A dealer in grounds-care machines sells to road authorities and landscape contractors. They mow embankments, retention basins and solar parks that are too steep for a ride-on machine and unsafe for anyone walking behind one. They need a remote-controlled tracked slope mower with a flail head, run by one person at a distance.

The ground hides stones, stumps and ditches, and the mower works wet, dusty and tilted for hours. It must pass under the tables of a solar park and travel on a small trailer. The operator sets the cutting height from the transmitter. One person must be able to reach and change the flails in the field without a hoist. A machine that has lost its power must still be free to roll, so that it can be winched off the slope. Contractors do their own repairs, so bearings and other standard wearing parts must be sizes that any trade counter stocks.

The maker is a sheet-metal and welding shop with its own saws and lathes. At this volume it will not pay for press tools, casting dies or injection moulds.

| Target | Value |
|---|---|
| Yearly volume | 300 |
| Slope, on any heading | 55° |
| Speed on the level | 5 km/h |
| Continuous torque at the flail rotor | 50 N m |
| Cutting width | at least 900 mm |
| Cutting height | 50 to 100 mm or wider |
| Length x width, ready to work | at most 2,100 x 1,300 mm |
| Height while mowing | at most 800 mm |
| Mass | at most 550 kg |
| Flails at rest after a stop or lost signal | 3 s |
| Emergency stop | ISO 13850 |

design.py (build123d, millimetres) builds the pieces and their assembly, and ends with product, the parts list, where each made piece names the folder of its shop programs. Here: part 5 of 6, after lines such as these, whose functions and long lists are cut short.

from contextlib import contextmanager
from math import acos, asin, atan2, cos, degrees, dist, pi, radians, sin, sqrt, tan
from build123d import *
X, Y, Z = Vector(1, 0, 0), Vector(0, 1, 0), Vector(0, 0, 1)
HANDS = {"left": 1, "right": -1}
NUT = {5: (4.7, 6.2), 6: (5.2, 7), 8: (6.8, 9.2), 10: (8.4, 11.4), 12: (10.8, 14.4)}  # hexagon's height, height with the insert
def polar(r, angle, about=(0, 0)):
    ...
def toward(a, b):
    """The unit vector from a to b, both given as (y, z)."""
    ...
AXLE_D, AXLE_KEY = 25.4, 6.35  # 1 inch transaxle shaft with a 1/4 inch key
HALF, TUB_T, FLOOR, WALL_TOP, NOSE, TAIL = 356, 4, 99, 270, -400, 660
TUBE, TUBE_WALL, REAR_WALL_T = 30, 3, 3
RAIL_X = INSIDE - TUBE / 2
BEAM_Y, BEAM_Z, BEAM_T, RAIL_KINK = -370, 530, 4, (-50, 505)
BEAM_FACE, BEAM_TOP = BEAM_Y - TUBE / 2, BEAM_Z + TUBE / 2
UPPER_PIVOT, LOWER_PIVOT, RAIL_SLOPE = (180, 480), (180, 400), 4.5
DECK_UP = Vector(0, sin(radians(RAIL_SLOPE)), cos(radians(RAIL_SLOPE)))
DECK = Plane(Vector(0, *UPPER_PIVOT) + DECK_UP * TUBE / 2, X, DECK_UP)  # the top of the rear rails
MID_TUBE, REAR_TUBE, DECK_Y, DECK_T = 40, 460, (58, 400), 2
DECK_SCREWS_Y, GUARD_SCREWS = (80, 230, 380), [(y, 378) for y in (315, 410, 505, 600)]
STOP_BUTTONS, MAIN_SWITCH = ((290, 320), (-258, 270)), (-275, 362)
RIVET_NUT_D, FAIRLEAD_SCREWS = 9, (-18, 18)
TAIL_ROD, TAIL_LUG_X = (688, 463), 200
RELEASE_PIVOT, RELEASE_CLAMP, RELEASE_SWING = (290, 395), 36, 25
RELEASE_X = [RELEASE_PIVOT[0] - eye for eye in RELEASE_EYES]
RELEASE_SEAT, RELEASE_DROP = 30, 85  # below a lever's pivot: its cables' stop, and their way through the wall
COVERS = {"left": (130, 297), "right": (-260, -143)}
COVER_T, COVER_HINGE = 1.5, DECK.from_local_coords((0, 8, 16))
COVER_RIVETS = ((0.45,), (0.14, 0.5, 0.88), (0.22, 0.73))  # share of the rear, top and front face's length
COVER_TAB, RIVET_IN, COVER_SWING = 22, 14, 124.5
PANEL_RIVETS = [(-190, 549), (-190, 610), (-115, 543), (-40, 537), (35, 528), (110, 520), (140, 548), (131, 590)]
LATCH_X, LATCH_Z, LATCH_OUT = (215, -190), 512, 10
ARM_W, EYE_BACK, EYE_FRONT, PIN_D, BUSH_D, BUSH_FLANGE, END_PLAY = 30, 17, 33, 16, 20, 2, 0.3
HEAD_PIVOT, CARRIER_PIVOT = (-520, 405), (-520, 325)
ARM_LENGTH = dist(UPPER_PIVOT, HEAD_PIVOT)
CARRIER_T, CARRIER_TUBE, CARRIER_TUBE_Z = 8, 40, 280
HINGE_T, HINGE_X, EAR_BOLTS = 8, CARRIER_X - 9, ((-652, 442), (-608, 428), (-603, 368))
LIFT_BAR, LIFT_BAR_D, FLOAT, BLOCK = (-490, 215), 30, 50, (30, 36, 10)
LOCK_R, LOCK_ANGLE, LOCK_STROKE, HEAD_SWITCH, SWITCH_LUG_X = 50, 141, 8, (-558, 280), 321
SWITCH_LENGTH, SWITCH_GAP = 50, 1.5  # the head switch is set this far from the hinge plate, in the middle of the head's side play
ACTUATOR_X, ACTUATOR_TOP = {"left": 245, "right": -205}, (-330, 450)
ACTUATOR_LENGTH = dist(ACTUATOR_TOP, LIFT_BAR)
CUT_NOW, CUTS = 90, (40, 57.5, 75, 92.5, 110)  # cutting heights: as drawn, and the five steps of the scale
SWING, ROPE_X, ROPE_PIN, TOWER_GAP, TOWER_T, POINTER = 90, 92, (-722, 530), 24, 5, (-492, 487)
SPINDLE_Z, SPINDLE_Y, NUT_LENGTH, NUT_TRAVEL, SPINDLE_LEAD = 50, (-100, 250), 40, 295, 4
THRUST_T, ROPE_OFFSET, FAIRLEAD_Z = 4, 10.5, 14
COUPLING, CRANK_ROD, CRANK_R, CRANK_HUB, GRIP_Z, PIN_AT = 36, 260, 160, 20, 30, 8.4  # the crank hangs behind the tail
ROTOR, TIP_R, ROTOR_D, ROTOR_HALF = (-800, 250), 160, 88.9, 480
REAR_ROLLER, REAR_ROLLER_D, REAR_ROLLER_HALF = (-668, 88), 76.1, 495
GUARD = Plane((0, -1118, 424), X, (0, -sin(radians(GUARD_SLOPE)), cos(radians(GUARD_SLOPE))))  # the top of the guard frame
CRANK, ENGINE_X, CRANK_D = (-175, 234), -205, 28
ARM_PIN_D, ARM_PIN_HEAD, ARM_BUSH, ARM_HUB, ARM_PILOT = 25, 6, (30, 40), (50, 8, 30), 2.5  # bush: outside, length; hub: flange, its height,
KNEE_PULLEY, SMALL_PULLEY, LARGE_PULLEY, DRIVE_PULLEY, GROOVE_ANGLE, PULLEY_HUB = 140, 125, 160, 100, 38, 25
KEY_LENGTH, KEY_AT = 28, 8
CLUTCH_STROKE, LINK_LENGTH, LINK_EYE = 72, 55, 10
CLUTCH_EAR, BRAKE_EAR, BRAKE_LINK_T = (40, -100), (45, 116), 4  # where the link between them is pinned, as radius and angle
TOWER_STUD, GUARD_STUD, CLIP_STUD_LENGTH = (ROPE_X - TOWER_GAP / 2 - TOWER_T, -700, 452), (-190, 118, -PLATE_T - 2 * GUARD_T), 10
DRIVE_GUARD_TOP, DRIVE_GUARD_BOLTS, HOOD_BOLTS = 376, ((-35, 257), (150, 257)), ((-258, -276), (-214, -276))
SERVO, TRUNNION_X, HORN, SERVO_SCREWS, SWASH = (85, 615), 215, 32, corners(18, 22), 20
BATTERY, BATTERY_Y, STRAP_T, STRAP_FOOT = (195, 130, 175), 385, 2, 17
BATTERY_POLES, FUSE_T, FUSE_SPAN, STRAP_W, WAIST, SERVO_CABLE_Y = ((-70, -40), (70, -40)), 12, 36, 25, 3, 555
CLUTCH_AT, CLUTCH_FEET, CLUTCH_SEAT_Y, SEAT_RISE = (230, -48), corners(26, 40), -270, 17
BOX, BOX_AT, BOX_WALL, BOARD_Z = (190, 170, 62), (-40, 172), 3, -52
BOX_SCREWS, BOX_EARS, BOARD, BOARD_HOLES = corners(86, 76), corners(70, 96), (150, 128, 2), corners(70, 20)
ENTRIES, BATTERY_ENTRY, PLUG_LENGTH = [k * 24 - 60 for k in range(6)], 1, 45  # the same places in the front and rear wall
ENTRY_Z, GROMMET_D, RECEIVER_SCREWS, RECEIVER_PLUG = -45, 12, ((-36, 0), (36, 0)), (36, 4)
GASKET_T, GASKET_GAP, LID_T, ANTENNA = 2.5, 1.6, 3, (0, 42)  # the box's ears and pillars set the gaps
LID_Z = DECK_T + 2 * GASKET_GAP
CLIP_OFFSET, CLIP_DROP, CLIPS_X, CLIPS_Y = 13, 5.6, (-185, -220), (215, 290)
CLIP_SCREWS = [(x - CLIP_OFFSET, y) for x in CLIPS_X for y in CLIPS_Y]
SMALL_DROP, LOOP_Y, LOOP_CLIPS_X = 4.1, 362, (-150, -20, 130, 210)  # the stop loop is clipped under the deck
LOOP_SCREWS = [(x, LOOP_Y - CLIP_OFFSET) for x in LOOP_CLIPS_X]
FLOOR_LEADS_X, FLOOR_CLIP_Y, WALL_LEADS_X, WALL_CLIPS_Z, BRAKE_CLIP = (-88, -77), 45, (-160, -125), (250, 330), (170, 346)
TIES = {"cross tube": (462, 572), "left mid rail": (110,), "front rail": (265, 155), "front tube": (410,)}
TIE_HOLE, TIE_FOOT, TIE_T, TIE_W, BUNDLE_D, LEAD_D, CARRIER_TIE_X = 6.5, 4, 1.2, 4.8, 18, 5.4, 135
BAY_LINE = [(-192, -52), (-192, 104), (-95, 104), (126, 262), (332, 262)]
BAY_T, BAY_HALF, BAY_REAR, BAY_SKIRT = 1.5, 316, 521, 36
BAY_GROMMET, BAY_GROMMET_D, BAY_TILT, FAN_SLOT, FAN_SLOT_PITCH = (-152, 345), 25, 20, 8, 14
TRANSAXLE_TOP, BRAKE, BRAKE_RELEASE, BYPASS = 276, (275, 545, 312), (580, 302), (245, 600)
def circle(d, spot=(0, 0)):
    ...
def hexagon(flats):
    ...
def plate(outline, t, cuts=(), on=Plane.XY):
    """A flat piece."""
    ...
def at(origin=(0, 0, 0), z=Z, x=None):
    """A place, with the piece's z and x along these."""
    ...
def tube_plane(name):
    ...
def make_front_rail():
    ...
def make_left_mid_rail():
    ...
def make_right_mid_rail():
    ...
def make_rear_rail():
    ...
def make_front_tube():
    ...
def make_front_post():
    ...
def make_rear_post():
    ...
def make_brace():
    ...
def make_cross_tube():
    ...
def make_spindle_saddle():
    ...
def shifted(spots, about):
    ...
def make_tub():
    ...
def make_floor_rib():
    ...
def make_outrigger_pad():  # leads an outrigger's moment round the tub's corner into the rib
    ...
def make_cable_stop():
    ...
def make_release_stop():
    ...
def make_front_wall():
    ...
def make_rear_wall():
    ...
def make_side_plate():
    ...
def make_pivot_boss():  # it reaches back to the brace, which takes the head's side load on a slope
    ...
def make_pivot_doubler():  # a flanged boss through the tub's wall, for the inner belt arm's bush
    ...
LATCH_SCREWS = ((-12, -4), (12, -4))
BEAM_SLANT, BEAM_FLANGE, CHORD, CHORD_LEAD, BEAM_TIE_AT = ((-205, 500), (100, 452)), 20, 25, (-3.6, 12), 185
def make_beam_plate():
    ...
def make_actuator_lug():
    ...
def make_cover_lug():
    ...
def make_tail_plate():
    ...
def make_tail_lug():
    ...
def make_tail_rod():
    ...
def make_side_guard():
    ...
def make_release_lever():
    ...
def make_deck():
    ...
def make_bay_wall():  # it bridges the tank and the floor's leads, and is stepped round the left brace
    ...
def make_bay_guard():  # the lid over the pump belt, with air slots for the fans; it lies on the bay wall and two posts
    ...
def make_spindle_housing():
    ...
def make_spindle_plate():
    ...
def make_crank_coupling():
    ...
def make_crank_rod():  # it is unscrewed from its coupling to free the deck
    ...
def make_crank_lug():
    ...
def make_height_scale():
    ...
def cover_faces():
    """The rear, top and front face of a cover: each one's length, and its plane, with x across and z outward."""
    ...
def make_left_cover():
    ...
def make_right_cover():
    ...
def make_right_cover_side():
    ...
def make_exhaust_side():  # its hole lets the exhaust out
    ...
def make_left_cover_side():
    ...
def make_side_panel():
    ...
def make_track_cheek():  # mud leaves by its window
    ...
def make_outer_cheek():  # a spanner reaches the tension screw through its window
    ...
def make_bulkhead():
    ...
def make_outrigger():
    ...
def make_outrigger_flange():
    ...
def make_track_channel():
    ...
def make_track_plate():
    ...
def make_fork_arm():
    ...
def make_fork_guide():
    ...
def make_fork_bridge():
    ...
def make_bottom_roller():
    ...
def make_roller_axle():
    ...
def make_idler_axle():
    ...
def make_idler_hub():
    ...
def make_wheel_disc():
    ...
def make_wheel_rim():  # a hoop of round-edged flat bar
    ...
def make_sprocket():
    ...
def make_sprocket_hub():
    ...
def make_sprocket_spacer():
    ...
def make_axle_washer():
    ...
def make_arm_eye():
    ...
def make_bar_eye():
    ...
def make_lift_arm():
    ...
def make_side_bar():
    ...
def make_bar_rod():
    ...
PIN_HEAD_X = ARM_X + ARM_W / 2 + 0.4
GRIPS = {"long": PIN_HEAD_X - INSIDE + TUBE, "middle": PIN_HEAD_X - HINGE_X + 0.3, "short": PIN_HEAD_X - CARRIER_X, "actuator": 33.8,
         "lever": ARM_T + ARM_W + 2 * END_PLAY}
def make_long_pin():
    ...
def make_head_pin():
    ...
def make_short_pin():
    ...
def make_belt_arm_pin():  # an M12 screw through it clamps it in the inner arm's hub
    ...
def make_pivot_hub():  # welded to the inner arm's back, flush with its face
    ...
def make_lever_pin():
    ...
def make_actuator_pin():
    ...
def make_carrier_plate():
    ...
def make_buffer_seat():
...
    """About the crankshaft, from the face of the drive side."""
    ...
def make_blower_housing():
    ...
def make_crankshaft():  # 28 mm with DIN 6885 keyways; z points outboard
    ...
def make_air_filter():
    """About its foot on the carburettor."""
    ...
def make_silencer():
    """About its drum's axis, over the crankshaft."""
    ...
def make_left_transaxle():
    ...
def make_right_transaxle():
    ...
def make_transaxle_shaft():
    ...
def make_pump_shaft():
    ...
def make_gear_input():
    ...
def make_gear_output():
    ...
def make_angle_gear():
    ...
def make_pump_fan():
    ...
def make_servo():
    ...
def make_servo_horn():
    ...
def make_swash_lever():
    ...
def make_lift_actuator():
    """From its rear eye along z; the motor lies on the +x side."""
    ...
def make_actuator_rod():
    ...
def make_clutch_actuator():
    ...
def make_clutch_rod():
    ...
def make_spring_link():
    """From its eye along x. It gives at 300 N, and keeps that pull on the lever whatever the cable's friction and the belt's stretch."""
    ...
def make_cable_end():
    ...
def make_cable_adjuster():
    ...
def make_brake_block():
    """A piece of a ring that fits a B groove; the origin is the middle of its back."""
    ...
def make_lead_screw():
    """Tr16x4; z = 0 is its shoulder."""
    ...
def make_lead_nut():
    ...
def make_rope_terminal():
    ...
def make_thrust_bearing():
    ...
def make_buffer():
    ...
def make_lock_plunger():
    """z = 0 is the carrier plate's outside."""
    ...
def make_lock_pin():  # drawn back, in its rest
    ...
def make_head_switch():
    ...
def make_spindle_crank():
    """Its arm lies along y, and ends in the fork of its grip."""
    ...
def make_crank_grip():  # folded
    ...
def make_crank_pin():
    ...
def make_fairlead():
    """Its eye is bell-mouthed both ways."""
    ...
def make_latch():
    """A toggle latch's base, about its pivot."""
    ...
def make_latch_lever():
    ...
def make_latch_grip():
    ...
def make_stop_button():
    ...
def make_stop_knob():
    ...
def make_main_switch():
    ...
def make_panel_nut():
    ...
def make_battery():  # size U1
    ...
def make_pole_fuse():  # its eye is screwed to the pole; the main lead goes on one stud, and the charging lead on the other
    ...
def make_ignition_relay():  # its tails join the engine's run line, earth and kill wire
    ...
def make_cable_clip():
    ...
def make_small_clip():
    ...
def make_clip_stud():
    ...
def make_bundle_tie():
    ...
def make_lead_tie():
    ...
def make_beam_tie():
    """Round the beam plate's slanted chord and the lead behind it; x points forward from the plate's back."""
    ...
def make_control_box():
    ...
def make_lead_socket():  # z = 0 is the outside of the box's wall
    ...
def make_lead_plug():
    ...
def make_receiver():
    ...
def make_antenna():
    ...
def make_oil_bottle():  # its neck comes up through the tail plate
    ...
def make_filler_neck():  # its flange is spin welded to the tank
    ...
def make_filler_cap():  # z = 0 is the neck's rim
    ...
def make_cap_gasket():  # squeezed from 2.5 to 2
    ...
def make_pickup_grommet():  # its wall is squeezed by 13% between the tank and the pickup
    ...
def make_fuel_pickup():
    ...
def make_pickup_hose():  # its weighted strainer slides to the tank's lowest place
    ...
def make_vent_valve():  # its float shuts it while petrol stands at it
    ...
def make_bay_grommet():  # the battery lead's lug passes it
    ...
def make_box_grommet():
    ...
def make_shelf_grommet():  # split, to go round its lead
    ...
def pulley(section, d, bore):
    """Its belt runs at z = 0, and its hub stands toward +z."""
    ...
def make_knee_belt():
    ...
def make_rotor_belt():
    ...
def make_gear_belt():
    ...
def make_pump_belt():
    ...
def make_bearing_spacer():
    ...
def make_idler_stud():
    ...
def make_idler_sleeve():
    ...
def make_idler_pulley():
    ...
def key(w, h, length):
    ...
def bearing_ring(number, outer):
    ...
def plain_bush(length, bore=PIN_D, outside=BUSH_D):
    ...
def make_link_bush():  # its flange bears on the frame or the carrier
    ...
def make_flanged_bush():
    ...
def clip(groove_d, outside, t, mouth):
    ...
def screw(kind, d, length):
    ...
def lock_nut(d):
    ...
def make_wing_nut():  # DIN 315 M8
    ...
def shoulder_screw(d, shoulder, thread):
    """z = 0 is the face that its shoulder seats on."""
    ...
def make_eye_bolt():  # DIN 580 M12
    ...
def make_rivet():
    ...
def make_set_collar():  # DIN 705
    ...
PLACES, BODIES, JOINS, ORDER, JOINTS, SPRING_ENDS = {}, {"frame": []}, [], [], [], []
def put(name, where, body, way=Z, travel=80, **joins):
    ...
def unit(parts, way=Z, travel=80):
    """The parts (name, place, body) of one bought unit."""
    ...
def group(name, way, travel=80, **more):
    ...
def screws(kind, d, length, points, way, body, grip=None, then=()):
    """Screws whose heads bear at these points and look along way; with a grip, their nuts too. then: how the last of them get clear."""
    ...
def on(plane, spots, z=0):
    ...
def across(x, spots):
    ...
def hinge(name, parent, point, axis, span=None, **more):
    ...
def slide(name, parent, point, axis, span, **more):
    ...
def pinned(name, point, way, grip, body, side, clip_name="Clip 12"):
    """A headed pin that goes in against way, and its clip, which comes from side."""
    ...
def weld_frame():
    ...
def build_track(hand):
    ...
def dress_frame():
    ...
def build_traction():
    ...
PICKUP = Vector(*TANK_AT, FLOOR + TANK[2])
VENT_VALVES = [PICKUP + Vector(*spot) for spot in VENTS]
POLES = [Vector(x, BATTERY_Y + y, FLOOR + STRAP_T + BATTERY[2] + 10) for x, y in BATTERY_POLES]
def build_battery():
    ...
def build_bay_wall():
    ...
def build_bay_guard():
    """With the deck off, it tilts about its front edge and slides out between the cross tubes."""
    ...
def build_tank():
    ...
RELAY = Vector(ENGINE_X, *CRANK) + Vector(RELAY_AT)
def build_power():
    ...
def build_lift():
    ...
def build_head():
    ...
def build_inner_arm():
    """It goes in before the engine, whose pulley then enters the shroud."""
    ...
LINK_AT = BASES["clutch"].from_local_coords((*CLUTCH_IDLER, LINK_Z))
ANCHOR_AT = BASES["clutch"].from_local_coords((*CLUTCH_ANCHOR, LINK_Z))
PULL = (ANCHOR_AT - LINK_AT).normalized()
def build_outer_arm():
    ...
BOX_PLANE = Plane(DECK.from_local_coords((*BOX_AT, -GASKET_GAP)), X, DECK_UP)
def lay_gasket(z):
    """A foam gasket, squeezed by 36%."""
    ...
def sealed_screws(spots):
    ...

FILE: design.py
def build_top():
    put("Tail rod", at((-425, *TAIL_ROD), X), "frame", X, 660)
    for s in (1, -1):
        collar = at((s * (TAIL_LUG_X + 6), *TAIL_ROD), X * s)
        put("Set collar", collar, "frame", X * s, 225)
        put("Set screw M6x6", at(Plane(collar).from_local_coords((13, 0, 6)), Y), "frame", Y, 10)
    up = DECK_UP
    with group("deck", [up * 5, DECK.y_dir * 15, up * 190]):
        put("Deck", DECK.location, "frame")
        with group("control box", -up, 30):
            case = put("Control box", BOX_PLANE.location, "frame")
            for s in (1, -1):
                way, entries = BOX_PLANE.y_dir * s, on(BOX_PLANE, [(x, s * BOX[1] / 2) for x in ENTRIES], ENTRY_Z)
                put("Box grommet", at(entries.pop(BATTERY_ENTRY), way), "frame", way, 10, snap=case)
                put("Lead socket", [at(p, way) for p in entries], "frame", way, 14)
                put("Fine nut M12", [at(p - way * BOX_WALL, -way) for p in entries], "frame", [way * -10, up * 60])
                put("Lead plug", [at(p, way) for p in entries], "frame", way, 14)
            put("Control board", BOX_PLANE.offset(BOARD_Z).location, "frame", up)
            screws("Cap", 3, 8, on(BOX_PLANE, BOARD_HOLES, BOARD_Z + BOARD[2]), up, "frame")
            lay_gasket(0)
        screws("Button", 5, 12, on(DECK, shifted(BOX_EARS, BOX_AT), DECK_T), up, "frame")
        put("Cable clip", [at(p, up) for p in on(DECK, CLIP_SCREWS)], "frame", -up, 10)
        put("Small clip", [at(p, up, DECK.y_dir) for p in on(DECK, LOOP_SCREWS)], "frame", -up, 10)
        screws("Button", 5, 12, on(DECK, CLIP_SCREWS + LOOP_SCREWS, DECK_T), up, "frame", DECK_T + 2)
        for p in on(DECK, STOP_BUTTONS, DECK_T):
            unit([("Stop button", at(p, up), "frame"), ("Stop knob", at(p, up), "frame")], up, 50)
        put("Main switch", at(DECK.from_local_coords((*MAIN_SWITCH, DECK_T)), up), "frame", up, 50)
        put("Panel nut", [at(p, -up) for p in on(DECK, (*STOP_BUTTONS, MAIN_SWITCH))], "frame", -up, 45)
    screws("Button", 6, 12, on(DECK, [(s * RAIL_X, y) for s in (1, -1) for y in DECK_SCREWS_Y], DECK_T), up, "frame")
    lay_gasket(GASKET_GAP + DECK_T)
    with group("lid", up, 40):
        put("Box lid", BOX_PLANE.offset(LID_Z).location, "frame")
        put("Receiver", BOX_PLANE.offset(LID_Z).location, "frame", -up)
        sealed_screws(RECEIVER_SCREWS)
        put("Antenna", BOX_PLANE.location * Pos(*ANTENNA, LID_Z + LID_T), "frame", up, 20)
        put("Fine nut M12", at(BOX_PLANE.from_local_coords((*ANTENNA, LID_Z)), -up), "frame", -up, 15)
    sealed_screws(BOX_SCREWS)
    aft, end = DECK.y_dir, DECK.from_local_coords((ROPE_X, SPINDLE_Y[1], SPINDLE_Z))
    unit([("Lead screw", at(end, aft), "spindle"), ("Lead nut", at(end - aft * (NUT_TRAVEL + NUT_LENGTH), aft), "spindle nut")], -aft, 360)
    screws("Cap", 5, 50, [end - aft * (NUT_TRAVEL + NUT_LENGTH + 2.5) - up * 12.5 - X * 20], -X, "frame", 40)
    put("Rope terminal", at(end - aft * (NUT_TRAVEL + NUT_LENGTH) + (X + up) * ROPE_OFFSET, -aft), "spindle nut", -aft, 45)
    put("Thrust bearing", at(end + aft * 8, aft), "frame", aft, 30)
    hub = end + aft * (8.6 + THRUST_T)
    spring = put("Wave washer M12", at(hub - aft * 0.6, aft), "frame", aft, 25)
    coupling = put("Crank coupling", at(hub, aft), "spindle", aft, 25)
    put("Crank pin", at(hub + aft * PIN_AT - X * 12, X), "spindle", X, 30, press=coupling)
    foot = at(hub + aft * (COUPLING / 2 + CRANK_ROD - CRANK_HUB), aft)
    with group("crank", aft, 200):
        put("Crank rod", at(hub + aft * COUPLING / 2, aft), "spindle")
        crank, grip = unit([("Spindle crank", foot, "spindle"), ("Crank grip", foot, "crank grip")], aft, 25)
        put("Crank pin", foot * at((-12, 0, PIN_AT), X), "spindle", X, 30, press=crank)
    screws("Cap", 5, 35, [hub + aft * COUPLING * 3 / 4 + X * 12], X, "spindle", 24)
    # The thread holds the head, as its lead of 5 degrees locks itself; the wave washer only keeps the crank from creeping
    hinge("spindle", "frame", end, aft, holds_by=[spring, coupling])
    hinge("crank grip", "spindle", (foot * Pos(0, CRANK_R, GRIP_Z)).position, -X, [0, 90], holds_by=[crank, grip])
    slide("spindle nut", "frame", end - aft * NUT_TRAVEL, aft, [0, NUT_TRAVEL])
    put("Fairlead", (ROPE_X, BEAM_Y, BEAM_TOP), "frame")
    screws("Button", 6, 12, [(ROPE_X + x, BEAM_Y, BEAM_TOP + 5) for x in FAIRLEAD_SCREWS], Z, "frame")
    for (hand, (a, b)), x in zip(COVERS.items(), LATCH_X):
        name, latch = f"{hand} cover", Vector(x, BEAM_FACE - BEAM_T - LATCH_OUT, LATCH_Z)
        with group(name, Z, 160):
            put(name.capitalize(), (a, 0, 0), name)
            put("Right cover side" if hand == "left" else "Exhaust side", (a, 0, 0), name, -X, 30)
            put("Left cover side", (b, 0, 0), name, X, 30)
            for (length, plane), rivets in zip(cover_faces(), COVER_RIVETS):
                put("Rivet", [at(p, plane.z_dir)
                    for p in on(plane, [(-u, share * length) for u in (a + RIVET_IN, b - RIVET_IN) for share in rivets])], name,
                    plane.z_dir, 10)
            put("Side panel", (b, 0, 0), name, X, 30)
            put("Rivet", [at(p, X) for p in across(b + COVER_T, PANEL_RIVETS)], name, X, 10)
        for u, way in ((a + 2, -X), (b - 2, X)):
            put("Cover screw", at(COVER_HINGE + X * u, way), "frame", way, 10)
        base, lever, _ = unit([("Latch", latch, "frame"), ("Latch lever", latch, f"{hand} latch"), ("Latch grip", latch, f"{hand} latch")],
                              -Y, 30)
        screws("Button", 4, 8, [latch + Vector(u, LATCH_OUT - 2.5, v) for u, v in LATCH_SCREWS], -Y, "frame")
        hinge(f"{hand} latch", "frame", latch, X, [0, 17], holds_by=[base, lever])
        hinge(name, "frame", COVER_HINGE, -X, [0, COVER_SWING], after={f"{hand} latch": 17})


def tie_plane(name, along):
    """Under a tube of the frame: z points down, and y the way that the leads run from the box."""
    own, sense = tube_plane(name), 1 if name == "cross tube" else -1
    if name == "cross tube":
        own = Plane(DECK.location * Pos(0, MID_TUBE, 0) * own.location)
    return Plane(own.from_local_coords((0, -TUBE / 2, along)), own.x_dir * sense, -own.y_dir)


TIE_PLANES = [(name, tie_plane(name, along)) for name, spots in TIES.items() for along in spots]
CARRIER_TIE = Plane((CARRIER_TIE_X, HEAD_PIVOT[0], CARRIER_TUBE_Z + CARRIER_TUBE / 2), X, Z)
SLANT_WAY = (Vector(BEAM_SLANT[1][0], 0, BEAM_SLANT[1][1]) - Vector(BEAM_SLANT[0][0], 0, BEAM_SLANT[0][1])).normalized()
BEAM_TIE = Plane(Vector(BEAM_SLANT[0][0], BEAM_FACE, BEAM_SLANT[0][1]) + SLANT_WAY * BEAM_TIE_AT, -Y, -SLANT_WAY)


def fit_ties():
    for name, plane in TIE_PLANES:
        put("Bundle tie", plane.location, "frame", plane.z_dir, 12, snap=f"{name.capitalize()}-1")
    put("Lead tie", CARRIER_TIE.location, "carrier", Z, 12, snap="Carrier tube-1")
    put("Beam tie", BEAM_TIE.location, "frame", "tied", tie="Beam plate-1")


CABLES, CABLE_BEND = [], 4  # corners are rounded by so many diameters


def cable(d, *runs, finish="black rubber"):
    """Each run is a body and the corners of the cable's way on it; between two runs the cable hangs free."""
    through = []
    for body, *points in runs:
        spots = [Vector(p) for p in points]
        ways = [(b - a).normalized() for a, b in zip(spots, spots[1:])]
        marks = [(spots[0], ways[0])]
        for spot, a, b in zip(spots[1:], ways, ways[1:]):
            back = CABLE_BEND * d * tan(radians(a.get_angle(b)) / 2)
            marks += [(spot - a * back, a), (spot + b * back, b)]
        through += [[body, tuple(spot), tuple(way)] for spot, way in [*marks, (spots[-1], ways[-1])]]
    CABLES.append({"d": d, "finish": finish, "through": through})

def lay_cables():
    def entry(k, side, out=25):
        return on(BOX_PLANE, [(ENTRIES[k], side * y) for y in (BOARD[1] / 2, BOX[1] / 2 + PLUG_LENGTH + out)], ENTRY_Z)

    def deck(*points):
        return [DECK.from_local_coords(point) for point in points]

    def under_deck(x, y, end, low=-85):
        return deck((x, y, low), (x, y, end))

    def clipped(x):
        return on(DECK, [(x, CLIPS_Y[0] - 34), (x, CLIPS_Y[1] + 22)], -CLIP_DROP)

    def tied(k, lane, count):
        """From a front entry through so many ties, in one quarter of their loops."""
        (u, v), out = polar(BUNDLE_D / 2 - 3.8, 45 + 90 * lane), 72 - 8 * max(k, 2)
        turn = BOX_PLANE.from_local_coords((BOX[0] / 2 + 10, -BOX[1] / 2 - PLUG_LENGTH - out, ENTRY_Z - 2 * v))
        loops = [on(plane, ((u, -26 - u), (u, 26 + u)), TIE_FOOT + BUNDLE_D / 2 + v) for _, plane in TIE_PLANES[:count]]
        return [*entry(k, -1, out), turn, *sum(loops, [])]

    down, red, (u, v), lid = toward(ACTUATOR_TOP, LIFT_BAR), "#c0281e plastic", MAIN_SWITCH, DRIVE_GUARD_TOP + 32
    starter, earth = Vector(0, CRANK[0] + 174, CRANK[1] - 48), Vector(0, CRANK[0] + 118, FLOOR + 16)
    studs, minus = [POLES[0] + Vector(s * FUSE_SPAN, 0, FUSE_T + NUT[6][1] / 2) for s in (-1, 1)], POLES[1]
    cable(8, ("frame", studs[0] - X * 5, (*BAY_GROMMET, studs[0].Z), (*BAY_GROMMET, lid), *clipped(CLIPS_X[0]), (-200, 560, 385),
              *under_deck(u + 5.5, v + 3, DECK_T - 40)), finish=red)
    x, y = WALL_LEADS_X[0], BAY_LINE[1][1] - CLIP_DROP
    cable(8, ("frame", *under_deck(u - 5.5, v + 3, DECK_T - 40, -100)[::-1], (-205, 615, 385), *clipped(CLIPS_X[1])[::-1], (CLIPS_X[1], 250, 420),
              (x, y, lid), (x, y, starter.Z), starter + Vector(-120, 30, 0), starter - X * 120), finish=red)
    x, y, z = FLOOR_LEADS_X[0], BATTERY_Y - BATTERY[1] / 2 - 9, FLOOR + CLIP_DROP
    cable(8, ("frame", minus, minus + Z * 36, (10, y, minus.Z + 36), (10, y, 180), (x, y, 180), (x, y, z), (x, 0, z), earth + X * x))
    x, y, z = FLOOR_LEADS_X[1], BATTERY_Y - BATTERY[1] / 2 - 22, FLOOR + SMALL_DROP
    cable(5, ("frame", studs[1] - Y * 5, (studs[1].X, y, studs[1].Z), (studs[1].X, y, 230), (x, y, 230), (x, y, z), (x, 0, z),
              earth + Vector(x + 10, 0, 5)), finish=red)  # charging lead
    cable(5, ("frame", *entry(BATTERY_ENTRY, 1), (-150, 515, 395), *under_deck(u, v - 7.5, DECK_T - 40, -66)), finish=red)
    x, y = WALL_LEADS_X[1], BAY_LINE[1][1] - SMALL_DROP
    cable(5, ("frame", *entry(BATTERY_ENTRY, -1), (x, y, lid), (x, y, 135), (x, 0, earth.Z), earth + X * x))
    carburettor = Vector(-2, CRANK[0] + 42, 440)
    cable(8, ("frame", *entry(2, -1, 12), (-45, 130, 405), (-2, 20, 440), carburettor))
    cable(5, ("frame", *(RELAY + Vector(x, -10, z) for x, z in ((14, 15), (14, 80), (-91, 80)))))
    (y, z), x = HEAD_SWITCH, CARRIER_TIE_X
    over = CARRIER_TIE.origin.Z + TIE_FOOT + LEAD_D / 2
    cable(5, ("frame", *tied(3, 3, 6), (x - 10, BEAM_Y, 440), (x - 5, BEAM_Y, 400)),
          ("carrier", (x, -490, over), (x, y, over), (x + 50, y, z), (HINGE_X - SWITCH_GAP - SWITCH_LENGTH, y, z)))
    x, y = CLUTCH_AT[0], CLUTCH_AT[1] + 50
    cable(6, ("frame", *tied(4, 1, 3), (x + 40, y - 20, 400), (x, y, 300), (x, y, FLOOR + 75)))
    cable(4, ("frame", *(BOX_PLANE.from_local_coords((*RECEIVER_PLUG, z)) for z in (LID_Z - 18, BOARD_Z + 10))))
    cable(2, ("frame", *(BOX_PLANE.from_local_coords((ANTENNA[0], ANTENNA[1] - y, LID_Z + z))
                         for y, z in ((0, LID_T - 12), (0, -28), (22, -28), (22, -18)))))
    # The stop loop: from the box to the right button, on to the main switch's auxiliary contact, and along the deck to the left button
    (left, y), (right, z), side = *STOP_BUTTONS, DECK_T - 34
    cable(5, ("frame", *entry(0, 1), (-150, 490, 398), *under_deck(right, z, DECK_T - 42, -64)))
    cable(5, ("frame", *deck((right, z + 11, side), (right, z + 30, side), (u, v - 30, side), (u, v - 11, side))))
    cable(5, ("frame", *deck((u + 11, v, side), (u + 45, v, side), (LOOP_CLIPS_X[0] - 25, LOOP_Y, -SMALL_DROP),
                             (LOOP_CLIPS_X[-1] + 25, LOOP_Y, -SMALL_DROP), (left, LOOP_Y, side), (left, y + 11, side))))
    behind_beam = [BEAM_TIE.from_local_coords((*CHORD_LEAD, z)) for z in (-70, 40)]
    lift_leads = [*tied(5, 0, 5), (215, -285, 490), (208, -300, 480)], [*tied(0, 2, 6), *behind_beam, (-110, -325, 500), (-130, -315, 495)]
    for (hand, s), way in zip(HANDS.items(), lift_leads):
        gland = Vector(ACTUATOR_X[hand] - s * 45, *ACTUATOR_TOP) + down * 26
        cable(7, ("frame", *way), (f"{hand} actuator", gland - down * 10, gland))
        (x, z), y = BRAKE_CLIP, BAY_REAR + 2 * BAY_T + SMALL_DROP
        cable(5, ("frame", *entry(5 if s > 0 else 2, 1), (s * 90, y + 10, 398), (s * (x - 45), y, z), (s * (x + 25), y, z),
                  (s * BRAKE[0], BRAKE[1], z - 6), (s * BRAKE[0], BRAKE[1], BRAKE[2])))
        cable(6, ("frame", *entry(4 if s > 0 else 3, 1), (s * SERVO[0], SERVO_CABLE_Y, 385), (s * SERVO[0], SERVO_CABLE_Y, 245),
                  (s * SERVO[0], SERVO[1] - 29, 245)))
        cable(10, ("frame", (s * 42, 628, 345), (s * 160, 628, 345), (s * 160, 606, TRANSAXLE_TOP)))  # oil hose
        y, z = TAIL + REAR_WALL_T + SEAT_RISE, RELEASE_PIVOT[1]
        low = z - RELEASE_DROP
        ends = ([(s * BYPASS[0], BYPASS[1], low), (s * BYPASS[0], BYPASS[1], TRANSAXLE_TOP)],
                [(s * BRAKE[0], BRAKE_RELEASE[0] + along, BRAKE_RELEASE[1]) for along in (20, 0)])
        for x, end in zip(RELEASE_X, ends):
            cable(5, (f"{hand} release", (s * x, TAIL + 14.6, z), (s * x, TAIL + 15.5, z - 8)),
                  ("frame", (s * x, y, z - RELEASE_SEAT + 3), (s * x, y, low), (s * x, TAIL - 20, low), *end))
    pickup, (near, far) = PICKUP + Z * 22, (spot + Z * 11 for spot in VENT_VALVES)
    cable(8, ("frame", pickup, pickup + Z * 60, (-2, 30, 390), carburettor - Z * 50))  # fuel hose
    cable(7, ("frame", far - X * 11, far - X * 130, near + X * 35, near + X * 11))  # vent hoses
    cable(7, ("frame", near - Y * 11, near - Y * 45, (-2, 20, 362), carburettor - Z * 78))
    x, eye, tip = CLUTCH_AT[0], FLOOR + SEAT_RISE, CLUTCH_AT[1] - 114
    by_tower = [Vector(TOWER_STUD) + Vector(-SMALL_DROP, y, -CLIP_OFFSET) for y in (30, -30)]
    under_plate = [GUARD.from_local_coords(Vector(GUARD_STUD) + Vector(u, -CLIP_OFFSET, -SMALL_DROP)) for u in (30, -30)]
    # The sheath comes up beside the guard plate and hangs free over the rear bar, as its adjuster passes over that bar
    # when the head is swung up
    beside_plate = [GUARD.from_local_coords(point) for point in ((-340, 102, -22), (-410, 120, -20), (-440, 160, 4))]
    cable(5, ("clutch actuator", (x, tip, eye), (x, tip - 5, eye)),
          ("frame", (x, CLUTCH_SEAT_Y + 3, eye), (x, -330, eye), (140, -372, 230), (70, -420, 300), (58, -450, 350)),
          ("head", (62, -570, 425), *by_tower, (45, -785, 434), (-26, -858, 434), (-80, -975, 432), *under_plate, *beside_plate),
          ("outer arm", ANCHOR_AT + PULL * 40, ANCHOR_AT - PULL * 3),
          ("clutch", LINK_AT + PULL * (LINK_LENGTH + 5), LINK_AT + PULL * LINK_LENGTH))
    nut = SPINDLE_Y[1] - NUT_TRAVEL - NUT_LENGTH
    # The rope ends in a swaged eye round the thimble, and has 10 of slack for the head's float
    cable(4, ("spindle nut", *on(DECK, [(ROPE_X + ROPE_OFFSET, nut - y) for y in (30, 38)], SPINDLE_Z + ROPE_OFFSET)),
          ("frame", *across(ROPE_X, ((BEAM_Y + 4, BEAM_TOP + FAIRLEAD_Z), (BEAM_Y - 4, BEAM_TOP + FAIRLEAD_Z)))),
          ("head", *across(ROPE_X, ((ROPE_PIN[0] + 12, ROPE_PIN[1] + 13.2), (ROPE_PIN[0], ROPE_PIN[1] + 13.2)))), finish="steel")


def actuator_stroke(rise):
    """How far a lift actuator runs out as the head rises by that much: negative for a rise, as it draws in to lift."""
    run = sqrt(ARM_LENGTH**2 - (UPPER_PIVOT[1] - HEAD_PIVOT[1] - rise) ** 2)
    return dist(ACTUATOR_TOP, (LIFT_BAR[0] + UPPER_PIVOT[0] - run - HEAD_PIVOT[0], LIFT_BAR[1] + rise)) - ACTUATOR_LENGTH


def build():
    weld_frame()
    dress_frame()
    for hand in HANDS:
        build_track(hand)
    build_battery()
    build_traction()
    build_bay_wall()
    build_tank()
    build_inner_arm()
    build_power()
    build_bay_guard()
    build_lift()
    with group("head", -Y, 200):
        build_head()
    for s in (1, -1):
        pinned("Head pin", Vector(s * PIN_HEAD_X, *HEAD_PIVOT), X * s, GRIPS["middle"], "carrier", -Y if s < 0 else Y)
    hinge("head", "carrier", (0, *HEAD_PIVOT), -X, [0, SWING])  # it is swung up for service from the highest cut
    hinge("rotor", "head", (0, *ROTOR), X)
    hinge("rear roller", "head", (0, *REAR_ROLLER), X)
    slide("float", "carrier", (0, *LIFT_BAR), -Z, [0, FLOAT], holds_by="load")
    for hand in HANDS:  # the controller keeps both in step, and the head's weight keeps the float on its stop
        stroke = [round(actuator_stroke(cut - CUT_NOW), 1) for cut in (CUTS[-1], CUTS[0])]
        slide(f"{hand} actuator rod", f"{hand} actuator", (ACTUATOR_X[hand], *LIFT_BAR), toward(ACTUATOR_TOP, LIFT_BAR), stroke,
              after={"float": 0})
    slide("clutch actuator", "frame", (*CLUTCH_AT, FLOOR + SEAT_RISE), -Y, [0, CLUTCH_STROKE])
    build_outer_arm()
    fit_ties()
    build_top()
    lay_cables()


def copies(name, piece):
    return [where * piece for where in PLACES[name]]


def tree(joints):
    """The joints, each after the one that carries it."""
    done, known = [], {"frame"}
    while len(done) < len(joints):
        done += [j for j in joints if j["on"] in known and j["moves"] not in known]
        known |= {j["moves"] for j in done}
    return done


if __name__ == "__main__":
    build()
    assembly = Compound(children=[
        *copies("Tub", make_tub()),  # Tub
        *copies("Pivot doubler", make_pivot_doubler()),  # Pivot doubler
        *copies("Floor rib", make_floor_rib()),  # Floor rib
        *copies("Outrigger pad", make_outrigger_pad()),  # Outrigger pad
        *copies("Front wall", make_front_wall()),  # Front wall
        *copies("Rear wall", make_rear_wall()),  # Rear wall
        *copies("Cable stop", make_cable_stop()),  # Cable stop
        *copies("Release stop", make_release_stop()),  # Release stop
        *copies("Front post", make_front_post()),  # Front post
        *copies("Side guide", make_side_guide()),  # Side guide
        *copies("Front tube", make_front_tube()),  # Front tube
        *copies("Actuator lug", make_actuator_lug()),  # Actuator lug
        *copies("Beam plate", make_beam_plate()),  # Beam plate
        *copies("Rear post", make_rear_post()),  # Rear post
        *copies("Brace", make_brace()),  # Brace
        *copies("Rear rail", make_rear_rail()),  # Rear rail
        *copies("Front rail", make_front_rail()),  # Front rail
        *copies("Left mid rail", make_left_mid_rail()),  # Left mid rail
        *copies("Side plate", make_side_plate()),  # Side plate
        *copies("Pivot boss", make_pivot_boss()),  # Pivot boss
        *copies("Tail lug", make_tail_lug()),  # Tail lug
        *copies("Right mid rail", make_right_mid_rail()),  # Right mid rail
        *copies("Cross tube", make_cross_tube()),  # Cross tube
        *copies("Tail plate", make_tail_plate()),  # Tail plate
        *copies("Crank lug", make_crank_lug()),  # Crank lug
        *copies("Cover lug", make_cover_lug()),  # Cover lug
        *copies("Spindle saddle", make_spindle_saddle()),  # Spindle saddle
        *copies("Spindle housing", make_spindle_housing()),  # Spindle housing
        *copies("Spindle plate", make_spindle_plate()),  # Spindle plate
        *copies("Side guard", make_side_guard()),  # Side guard
        *copies("Release lever", make_release_lever()),  # Release lever
        *copies("Wing nut", make_wing_nut()),  # Wing nut
        *copies("Box grommet", make_box_grommet()),  # Box grommet
        *copies("Cable adjuster", make_cable_adjuster()),  # Cable adjuster
        *copies("Oil bottle", make_oil_bottle()),  # Oil bottle
        *copies("Left transaxle", make_left_transaxle()),  # Left transaxle
        *copies("Transaxle shaft", make_transaxle_shaft()),  # Transaxle shaft
        *copies("Pump shaft", make_pump_shaft()),  # Pump shaft
        *copies("Swash lever", make_swash_lever()),  # Swash lever
        *copies("Sprocket hub", make_sprocket_hub()),  # Sprocket hub
        *copies("Wheel disc", make_wheel_disc()),  # Wheel disc
        *copies("Wheel rim", make_wheel_rim()),  # Wheel rim
        *copies("Sprocket", make_sprocket()),  # Sprocket
        *copies("Sprocket spacer", make_sprocket_spacer()),  # Sprocket spacer
        *copies("Axle washer", make_axle_washer()),  # Axle washer
        *copies("Track cheek", make_track_cheek()),  # Track cheek
        *copies("Outrigger", make_outrigger()),  # Outrigger
        *copies("Outrigger flange", make_outrigger_flange()),  # Outrigger flange
        *copies("Bulkhead", make_bulkhead()),  # Bulkhead
        *copies("Fork guide", make_fork_guide()),  # Fork guide
        *copies("Outer cheek", make_outer_cheek()),  # Outer cheek
        *copies("Bottom roller", make_bottom_roller()),  # Bottom roller
        *copies("Roller axle", make_roller_axle()),  # Roller axle
        *copies("Bearing spacer", make_bearing_spacer()),  # Bearing spacer
        *copies("Track plate", make_track_plate()),  # Track plate
        *copies("Fork bridge", make_fork_bridge()),  # Fork bridge
        *copies("Fork arm", make_fork_arm()),  # Fork arm
        *copies("Idler hub", make_idler_hub()),  # Idler hub
        *copies("Idler axle", make_idler_axle()),  # Idler axle
        *copies("Track channel", make_track_channel()),  # Track channel
        *copies("Track", make_track()),  # Track
        *copies("Right transaxle", make_right_transaxle()),  # Right transaxle
        *copies("Battery tray", make_battery_tray()),  # Battery tray
        *copies("Battery", make_battery()),  # Battery
        *copies("Battery strap", make_battery_strap()),  # Battery strap
        *copies("Pole fuse", make_pole_fuse()),  # Pole fuse
        *copies("Tank", make_tank()),  # Tank
        *copies("Filler neck", make_filler_neck()),  # Filler neck
        *copies("Cap gasket", make_cap_gasket()),  # Cap gasket
        *copies("Pickup grommet", make_pickup_grommet()),  # Pickup grommet
        *copies("Filler cap", make_filler_cap()),  # Filler cap
        *copies("Fuel pickup", make_fuel_pickup()),  # Fuel pickup
        *copies("Pickup hose", make_pickup_hose()),  # Pickup hose
        *copies("Vent valve", make_vent_valve()),  # Vent valve
        *copies("Tank strap", make_tank_strap()),  # Tank strap
        *copies("Angle gear", make_angle_gear()),  # Angle gear
        *copies("Gear input", make_gear_input()),  # Gear input
        *copies("Gear output", make_gear_output()),  # Gear output
        *copies("Idler bracket", make_idler_bracket()),  # Idler bracket
        *copies("Lever pin", make_lever_pin()),  # Lever pin
        *copies("Spring cup", make_spring_cup()),  # Spring cup
        *copies("Lever hub", make_lever_hub()),  # Lever hub
        *copies("Gear spring", make_gear_spring()),  # Gear spring
        *copies("Pump bracket", make_pump_bracket()),  # Pump bracket
        *copies("Spring seat", make_spring_seat()),  # Spring seat
        *copies("Tension lever", make_tension_lever()),  # Tension lever
        *copies("Idler stud", make_idler_stud()),  # Idler stud
        *copies("Idler sleeve", make_idler_sleeve()),  # Idler sleeve
        *copies("Idler pulley", make_idler_pulley()),  # Idler pulley
        *copies("Tension spring", make_tension_spring()),  # Tension spring
        *copies("Drive shelf", make_drive_shelf()),  # Drive shelf
        *copies("Shelf grommet", make_shelf_grommet()),  # Shelf grommet
        *copies("Servo", make_servo()),  # Servo
        *copies("Servo horn", make_servo_horn()),  # Servo horn
        *copies("Servo link", make_servo_link()),  # Servo link
        *copies("Pump fan", make_pump_fan()),  # Pump fan
        *copies("Pump belt", make_pump_belt()),  # Pump belt
        *copies("Engine", make_engine()),  # Engine
        *copies("Blower housing", make_blower_housing()),  # Blower housing
        *copies("Crankshaft", make_crankshaft()),  # Crankshaft
        *copies("Gear belt", make_gear_belt()),  # Gear belt
        *copies("Pulley hood", make_pulley_hood()),  # Pulley hood
        *copies("Drive guard", make_drive_guard()),  # Drive guard
        *copies("Cable end", make_cable_end()),  # Cable end
        *copies("Clutch actuator", make_clutch_actuator()),  # Clutch actuator
        *copies("Clutch rod", make_clutch_rod()),  # Clutch rod
        *copies("Spring link", make_spring_link()),  # Spring link
        *copies("Silencer", make_silencer()),  # Silencer
        *copies("Heat shield", make_heat_shield()),  # Heat shield
        *copies("Air filter", make_air_filter()),  # Air filter
        *copies("Ignition relay", make_ignition_relay()),  # Ignition relay
        *copies("Lift arm", make_lift_arm()),  # Lift arm
        *copies("Arm eye", make_arm_eye()),  # Arm eye
        *copies("Long pin", make_long_pin()),  # Long pin
        *copies("Side bar", make_side_bar()),  # Side bar
        *copies("Bar rod", make_bar_rod()),  # Bar rod
        *copies("Bar eye", make_bar_eye()),  # Bar eye
        *copies("Carrier tube", make_carrier_tube()),  # Carrier tube
        *copies("Carrier plate", make_carrier_plate()),  # Carrier plate
        *copies("Buffer seat", make_buffer_seat()),  # Buffer seat
        *copies("Guide arm", make_guide_arm()),  # Guide arm
        *copies("Switch lug", make_switch_lug()),  # Switch lug
        *copies("Guide block", make_guide_block()),  # Guide block
        *copies("Buffer", make_buffer()),  # Buffer
        *copies("Head switch", make_head_switch()),  # Head switch
        *copies("Lock plunger", make_lock_plunger()),  # Lock plunger
        *copies("Lock pin", make_lock_pin()),  # Lock pin
        *copies("Short pin", make_short_pin()),  # Short pin
        *copies("Lift bar", make_lift_bar()),  # Lift bar
        *copies("Lift actuator", make_lift_actuator()),  # Lift actuator
        *copies("Actuator rod", make_actuator_rod()),  # Actuator rod
        *copies("Actuator pin", make_actuator_pin()),  # Actuator pin
        *copies("Float block", make_float_block()),  # Float block
        *copies("Height scale", make_height_scale()),  # Height scale
        *copies("Hood", make_hood()),  # Hood
        *copies("Hood rib", make_hood_rib()),  # Hood rib
        *copies("Left head plate", make_left_head_plate()),  # Left head plate
        *copies("Bearing ring", make_bearing_ring()),  # Bearing ring
        *copies("Head ear", make_head_ear()),  # Head ear
        *copies("Right head plate", make_right_head_plate()),  # Right head plate
        *copies("Tower plate", make_tower_plate()),  # Tower plate
        *copies("Tower cap", make_tower_cap()),  # Tower cap
        *copies("Hood socket", make_hood_socket()),  # Hood socket
        *copies("Clip stud", make_clip_stud()),  # Clip stud
        *copies("Rope thimble", make_rope_thimble()),  # Rope thimble
        *copies("Tower disc", make_tower_disc()),  # Tower disc
        *copies("Hinge plate", make_hinge_plate()),  # Hinge plate
        *copies("Rear flap", make_rear_flap()),  # Rear flap
        *copies("Flap strip", make_flap_strip()),  # Flap strip
        *copies("Wear bar", make_wear_bar()),  # Wear bar
        *copies("Rotor tube", make_rotor_tube()),  # Rotor tube
        *copies("Free stub", make_free_stub()),  # Free stub
        *copies("Drive stub", make_drive_stub()),  # Drive stub
        *copies("Flail lug", make_flail_lug()),  # Flail lug
        *copies("Balance weight", make_balance_weight()),  # Balance weight
        *copies("Flail bush", make_flail_bush()),  # Flail bush
        *copies("Flail", make_flail()),  # Flail
        *copies("Free housing", make_free_housing()),  # Free housing
        *copies("Bearing cover", make_bearing_cover()),  # Bearing cover
        *copies("Drive housing", make_drive_housing()),  # Drive housing
        *copies("Slot filler", make_slot_filler()),  # Slot filler
        *copies("Filler strap", make_filler_strap()),  # Filler strap
        *copies("Roller tube", make_roller_tube()),  # Roller tube
        *copies("Roller cap", make_roller_cap()),  # Roller cap
        *copies("Roller stub", make_roller_stub()),  # Roller stub
        *copies("Skid", make_skid()),  # Skid
        *copies("Right skid", make_right_skid()),  # Right skid
        *copies("Left guard cheek", make_left_guard_cheek()),  # Left guard cheek
        *copies("Right guard cheek", make_right_guard_cheek()),  # Right guard cheek
        *copies("Curtain bar", make_curtain_bar()),  # Curtain bar
        *copies("Front bar", make_front_bar()),  # Front bar
        *copies("Guard plate", make_guard_plate()),  # Guard plate
        *copies("Guard strap", make_guard_strap()),  # Guard strap
        *copies("Rear bar", make_rear_bar()),  # Rear bar
        *copies("Bar tab", make_bar_tab()),  # Bar tab
        *copies("Strap bridge", make_strap_bridge()),  # Strap bridge
        *copies("Curtain", make_curtain()),  # Curtain
        *copies("Curtain strip", make_curtain_strip()),  # Curtain strip
        *copies("Eye bolt", make_eye_bolt()),  # Eye bolt
        *copies("Head pin", make_head_pin()),  # Head pin
        *copies("Inner arm", make_inner_arm()),  # Inner arm
        *copies("Pivot hub", make_pivot_hub()),  # Pivot hub
        *copies("Crank shroud", make_crank_shroud()),  # Crank shroud
        *copies("Knee tube", make_knee_tube()),  # Knee tube
        *copies("Cross shaft", make_cross_shaft()),  # Cross shaft
        *copies("Guard post", make_guard_post()),  # Guard post
        *copies("Belt guard", make_belt_guard()),  # Belt guard
        *copies("Belt arm pin", make_belt_arm_pin()),  # Belt arm pin
        *copies("Knee belt", make_knee_belt()),  # Knee belt
        *copies("Outer arm", make_outer_arm()),  # Outer arm
        *copies("Flanged bush", make_flanged_bush()),  # Flanged bush
        *copies("Clutch lever", make_clutch_lever()),  # Clutch lever
        *copies("Cable pin", make_cable_pin()),  # Cable pin
        *copies("Brake lever", make_brake_lever()),  # Brake lever
        *copies("Brake tab", make_brake_tab()),  # Brake tab
        *copies("Brake link", make_brake_link()),  # Brake link
        *copies("Clutch spring", make_clutch_spring()),  # Clutch spring
        *copies("Cover post", make_cover_post()),  # Cover post
        *copies("Short post", make_short_post()),  # Short post
        *copies("Bay post", make_bay_post()),  # Bay post
        *copies("Brake block", make_brake_block()),  # Brake block
        *copies("Rotor belt", make_rotor_belt()),  # Rotor belt
        *copies("Belt cover", make_belt_cover()),  # Belt cover
        *copies("Tail rod", make_tail_rod()),  # Tail rod
        *copies("Set collar", make_set_collar()),  # Set collar
        *copies("Deck", make_deck()),  # Deck
        *copies("Bay guard", make_bay_guard()),  # Bay guard
        *copies("Bay wall", make_bay_wall()),  # Bay wall
        *copies("Bay grommet", make_bay_grommet()),  # Bay grommet
        *copies("Control box", make_control_box()),  # Control box
        *copies("Lead socket", make_lead_socket()),  # Lead socket
        *copies("Lead plug", make_lead_plug()),  # Lead plug
        *copies("Cable clip", make_cable_clip()),  # Cable clip
        *copies("Small clip", make_small_clip()),  # Small clip
        *copies("Bundle tie", make_bundle_tie()),  # Bundle tie
        *copies("Lead tie", make_lead_tie()),  # Lead tie
        *copies("Beam tie", make_beam_tie()),  # Beam tie
        *copies("Control board", make_control_board()),  # Control board
        *copies("Box gasket", make_box_gasket()),  # Box gasket
        *copies("Box lid", make_box_lid()),  # Box lid
        *copies("Receiver", make_receiver()),  # Receiver
        *copies("Antenna", make_antenna()),  # Antenna
        *copies("Stop button", make_stop_button()),  # Stop button
        *copies("Stop knob", make_stop_knob()),  # Stop knob
        *copies("Main switch", make_main_switch()),  # Main switch
        *copies("Panel nut", make_panel_nut()),  # Panel nut

        *copies("Lead screw", make_lead_screw()),  # Lead screw
        *copies("Lead nut", make_lead_nut()),  # Lead nut
        *copies("Rope terminal", make_rope_terminal()),  # Rope terminal
        *copies("Thrust bearing", make_thrust_bearing()),  # Thrust bearing
        *copies("Crank coupling", make_crank_coupling()),  # Crank coupling
        *copies("Crank rod", make_crank_rod()),  # Crank rod
        *copies("Spindle crank", make_spindle_crank()),  # Spindle crank
        *copies("Crank grip", make_crank_grip()),  # Crank grip
        *copies("Crank pin", make_crank_pin()),  # Crank pin
        *copies("Fairlead", make_fairlead()),  # Fairlead
        *copies("Left cover", make_left_cover()),  # Left cover
        *copies("Right cover side", make_right_cover_side()),  # Right cover side
        *copies("Left cover side", make_left_cover_side()),  # Left cover side
        *copies("Side panel", make_side_panel()),  # Side panel
        *copies("Rivet", make_rivet()),  # Rivet
        *copies("Latch", make_latch()),  # Latch
        *copies("Latch lever", make_latch_lever()),  # Latch lever
        *copies("Latch grip", make_latch_grip()),  # Latch grip
        *copies("Right cover", make_right_cover()),  # Right cover
        *copies("Exhaust side", make_exhaust_side()),  # Exhaust side
        *copies("Button screw M6x16", screw("Button", 6, 16)),  # Button screw M6x16
        *copies("Lock nut M6", lock_nut(6)),  # Lock nut M6
        *copies("Hex screw M8x25", screw("Hex", 8, 25)),  # Hex screw M8x25
        *copies("Thin nut M8", plate(hexagon(13), 4, [circle(8)])),  # Thin nut M8
        *copies("Wave washer M8", plate(circle(16), 0.5, [circle(8.4)])),  # Wave washer M8
        *copies("Lock nut M8", lock_nut(8)),  # Lock nut M8
        *copies("Rivet nut M6", plate(circle(RIVET_NUT_D), 12, [circle(6)], Plane.XY.offset(-12))),  # Rivet nut M6
        *copies("Button screw M6x12", screw("Button", 6, 12)),  # Button screw M6x12
        *copies("Hex screw M10x25", screw("Hex", 10, 25)),  # Hex screw M10x25
        *copies("Axle key", key(AXLE_KEY, AXLE_KEY, 44 + AXLE_KEY)),  # Axle key
        *copies("Hex screw M8x80", screw("Hex", 8, 80)),  # Hex screw M8x80
        *copies("Weld nut M8", plate(hexagon(14), 6.5, [circle(8)])),  # Weld nut M8
        *copies("Hex screw M12x60", screw("Hex", 12, 60)),  # Hex screw M12x60
        *copies("Thin nut M12", plate(hexagon(18), 6, [circle(12)])),  # Thin nut M12
        *copies("Fine nut M12", plate(hexagon(18), 6, [circle(12)])),  # Fine nut M12
        *copies("Bearing 6204 inner", bearing_ring(6204, outer=False)),  # Bearing 6204 inner
        *copies("Bearing 6204 outer", bearing_ring(6204, outer=True)),  # Bearing 6204 outer
        *copies("Hex screw M10x20", screw("Hex", 10, 20)),  # Hex screw M10x20
        *copies("Button screw M10x20", screw("Button", 10, 20)),  # Button screw M10x20
        *copies("Button screw M8x16", screw("Button", 8, 16)),  # Button screw M8x16
        *copies("Washer M10", plate(circle(20), 2, [circle(10.5)])),  # Washer M10
        *copies("Hex screw M10x16", screw("Hex", 10, 16)),  # Hex screw M10x16
        *copies("Hex screw M6x16", screw("Hex", 6, 16)),  # Hex screw M6x16
        *copies("Key 5x5", key(5, 5, KEY_LENGTH)),  # Key 5x5
        *copies("Drive pulley", pulley("A", DRIVE_PULLEY, 15)),  # Drive pulley
        *copies("Set screw M5x8", screw("Set", 5, 8)),  # Set screw M5x8
        *copies("Washer M8", plate(circle(16), 1.6, [circle(8.4)])),  # Washer M8
        *copies("Hex screw M8x20", screw("Hex", 8, 20)),  # Hex screw M8x20
        *copies("Hex screw M8x60", screw("Hex", 8, 60)),  # Hex screw M8x60
        *copies("Hex screw M8x16", screw("Hex", 8, 16)),  # Hex screw M8x16
        *copies("Hex screw M8x12", screw("Hex", 8, 12)),  # Hex screw M8x12
        *copies("Hex screw M8x35", screw("Hex", 8, 35)),  # Hex screw M8x35
        *copies("Cap screw M5x35", screw("Cap", 5, 35)),  # Cap screw M5x35
        *copies("Countersunk screw M5x16", screw("Countersunk", 5, 16)),  # Countersunk screw M5x16
        *copies("Lock nut M10", lock_nut(10)),  # Lock nut M10
        *copies("Lever screw", shoulder_screw(6, BRAKE_LINK_T + 1, 7)),  # Lever screw
        *copies("Belt keeper", shoulder_screw(6, 40, 7)),  # Belt keeper
        *copies("Button screw M5x12", screw("Button", 5, 12)),  # Button screw M5x12
        *copies("Button screw M5x16", screw("Button", 5, 16)),  # Button screw M5x16
        *copies("Clip 6", clip(6, 12, 0.7, 5.3)),  # Clip 6
        *copies("Pump pulley", pulley("A", DRIVE_PULLEY, 15)),  # Pump pulley
        *copies("Key 8x7", key(8, 7, KEY_LENGTH)),  # Key 8x7
        *copies("Crank drive pulley", pulley("A", DRIVE_PULLEY, CRANK_D)),  # Crank drive pulley
        *copies("Set screw M8x10", screw("Set", 8, 10)),  # Set screw M8x10
        *copies("Crank rotor pulley", pulley("B", SMALL_PULLEY, CRANK_D)),  # Crank rotor pulley
        *copies("Hex screw M6x20", screw("Hex", 6, 20)),  # Hex screw M6x20
        *copies("Button screw M5x8", screw("Button", 5, 8)),  # Button screw M5x8
        *copies("Long bush", plain_bush(ARM_W)),  # Long bush
        *copies("Link bush", make_link_bush()),  # Link bush
        *copies("Clip 12", clip(12, 23, 1.3, 10.4)),  # Clip 12
        *copies("Clip 9", clip(9, 18.5, 1.1, 7.6)),  # Clip 9
        *copies("Hex screw M10x30", screw("Hex", 10, 30)),  # Hex screw M10x30
        *copies("Button screw M4x8", screw("Button", 4, 8)),  # Button screw M4x8
        *copies("Button screw M10x50", screw("Button", 10, 50)),  # Button screw M10x50
        *copies("Hinge bush", plain_bush(HINGE_T)),  # Hinge bush
        *copies("Button screw M6x20", screw("Button", 6, 20)),  # Button screw M6x20
        *copies("Hex screw M10x35", screw("Hex", 10, 35)),  # Hex screw M10x35
        *copies("Bearing 2206 inner", bearing_ring(2206, outer=False)),  # Bearing 2206 inner
        *copies("Bearing 2206 outer", bearing_ring(2206, outer=True)),  # Bearing 2206 outer
        *copies("Cap screw M8x25", screw("Cap", 8, 25)),  # Cap screw M8x25
        *copies("Countersunk screw M8x20", screw("Countersunk", 8, 20)),  # Countersunk screw M8x20
        *copies("Button screw M10x25", screw("Button", 10, 25)),  # Button screw M10x25
        *copies("Button screw M8x20", screw("Button", 8, 20)),  # Button screw M8x20
        *copies("Lock nut M12", lock_nut(12)),  # Lock nut M12
        *copies("Arm bush", plain_bush(ARM_BUSH[1], ARM_PIN_D, ARM_BUSH[0])),  # Arm bush
        *copies("Bearing 6205 inner", bearing_ring(6205, outer=False)),  # Bearing 6205 inner
        *copies("Bearing 6205 outer", bearing_ring(6205, outer=True)),  # Bearing 6205 outer
        *copies("Knee pulley", pulley("B", KNEE_PULLEY, 25)),  # Knee pulley
        *copies("Large pulley", pulley("B", LARGE_PULLEY, 25)),  # Large pulley
        *copies("Circlip 60", clip(57, 68, 2, 6)),  # Circlip 60
        *copies("Small pulley", pulley("B", SMALL_PULLEY, 25)),  # Small pulley
        *copies("Wide washer M6", plate(circle(18), 1.6, [circle(6.4)])),  # Wide washer M6
        *copies("Set screw M6x6", screw("Set", 6, 6)),  # Set screw M6x6
        *copies("Cap screw M3x8", screw("Cap", 3, 8)),  # Cap screw M3x8
        *copies("Sealing washer M5", plate(circle(10), 1, [circle(5.3)])),  # Sealing washer M5
        *copies("Cap screw M5x50", screw("Cap", 5, 50)),  # Cap screw M5x50
        *copies("Lock nut M5", lock_nut(5)),  # Lock nut M5
        *copies("Wave washer M12", plate(circle(24), 0.5, [circle(13)])),  # Wave washer M12
        *copies("Cover screw", shoulder_screw(6, COVER_T + 1, 6)),  # Cover screw
    ])

    ORANGE, BLACK, ZINC, STEEL = "#f28a14 paint", "#23272e paint", "zinc steel", "steel"
    S235, S355, C45, STAINLESS = "mild steel S235", "structural steel S355", "steel C45", "stainless steel 304"
    MADE = {
        (S235, ORANGE): "Tub, Floor rib, Outrigger pad, Cable stop, Front wall, Rear wall, Side plate, Pivot boss, Pivot doubler, "
            "Beam plate, Actuator lug, Cover lug, Tail plate, Tail lug, Front rail, Left mid rail, Right mid rail, Rear rail, "
            "Front tube, Front post, Rear post, Brace, Cross tube, Spindle saddle, Spindle housing, Spindle plate, Track plate, "
            "Lift arm, Arm eye, Box lid, Hood, Left head plate, Right head plate, Bearing ring, Head ear, Tower plate, Tower cap, "
            "Hood socket, Side guide, Crank lug, Release stop, Slot filler, Filler strap, Hood rib",
        (S235, BLACK): "Deck, Track cheek, Outer cheek, Bulkhead, Outrigger, Outrigger flange, Front bar, Rear bar, Guard plate, "
            "Guard strap, Strap bridge, Roller tube, Roller cap, Fork guide, Bar tab",
        (S355, BLACK): "Rotor tube, Free stub, Drive stub, Flail lug, Balance weight",
        ("steel DC01", BLACK): "Left cover, Right cover, Side guard, Drive guard, Pulley hood, Bay guard, Bay wall",
        ("steel DC01", ZINC): "Belt guard, Crank shroud, Battery tray",
        (S235, ZINC): "Release lever, Track channel, Fork arm, Fork bridge, Axle washer, Side bar, Bar eye, Carrier tube, Rope thimble, "
            "Tower disc, Left guard cheek, Right guard cheek, Curtain strip, Flap strip, Inner arm, Outer arm, Guard post, Cover post, "
            "Short post, Bay post, Tension lever, Clutch lever, Spring seat, Drive shelf, Idler bracket, Servo link, Tank strap, Battery strap, "
            "Pump bracket, Lever hub, Spring cup, Brake lever, Brake tab, Brake link, Bar rod, Buffer seat, Guide arm, Switch lug, "
            "Crank coupling, Crank rod",
        (S355, ZINC): "Wheel disc, Carrier plate, Hinge plate, Float block, Skid, Height scale, Lever pin, Cable pin, Right skid, "
            "Wear bar, Wheel rim, Pivot hub",
        (C45, ZINC): "Bottom roller, Roller axle, Idler axle, Idler hub, Sprocket hub, Sprocket spacer, Lift bar, Tail rod, "
            "Free housing, Bearing cover, Drive housing, Roller stub, Knee tube, Cross shaft",
        ("alloy steel 42CrMo4", ZINC): "Long pin, Head pin, Short pin, Belt arm pin, Actuator pin, Curtain bar",
        ("wear steel 450 HB", ZINC): "Sprocket",
        ("alloy steel 42CrMo4", "blackened steel"): "Flail",
        (C45, "blackened steel"): "Flail bush",
        (STAINLESS, "stainless steel"): "Left cover side, Right cover side, Exhaust side, Side panel, Heat shield",
        ("spring steel", ZINC): "Tension spring, Gear spring, Clutch spring",
        ("rubber NR", "black rubber"): "Curtain, Rear flap",  # with fabric plies
        ("foam", "black rubber"): "Box gasket",  # closed-cell EPDM
        ("ASA", "#f28a14 plastic"): "Belt cover",
        ("HDPE", "black plastic"): "Tank",
        ("acetal (POM)", "black plastic"): "Guide block",
        ("FR4", "green"): "Control board",
    }
    ENGINE = ("V-twin petrol engine (four-stroke motor), 627 cm3, 15.5 kW at 3600 rpm, "
              "with 12 V starter, regulated 16 A charging coil, electric throttle, a purge port and a fuel valve that 12 V holds open")
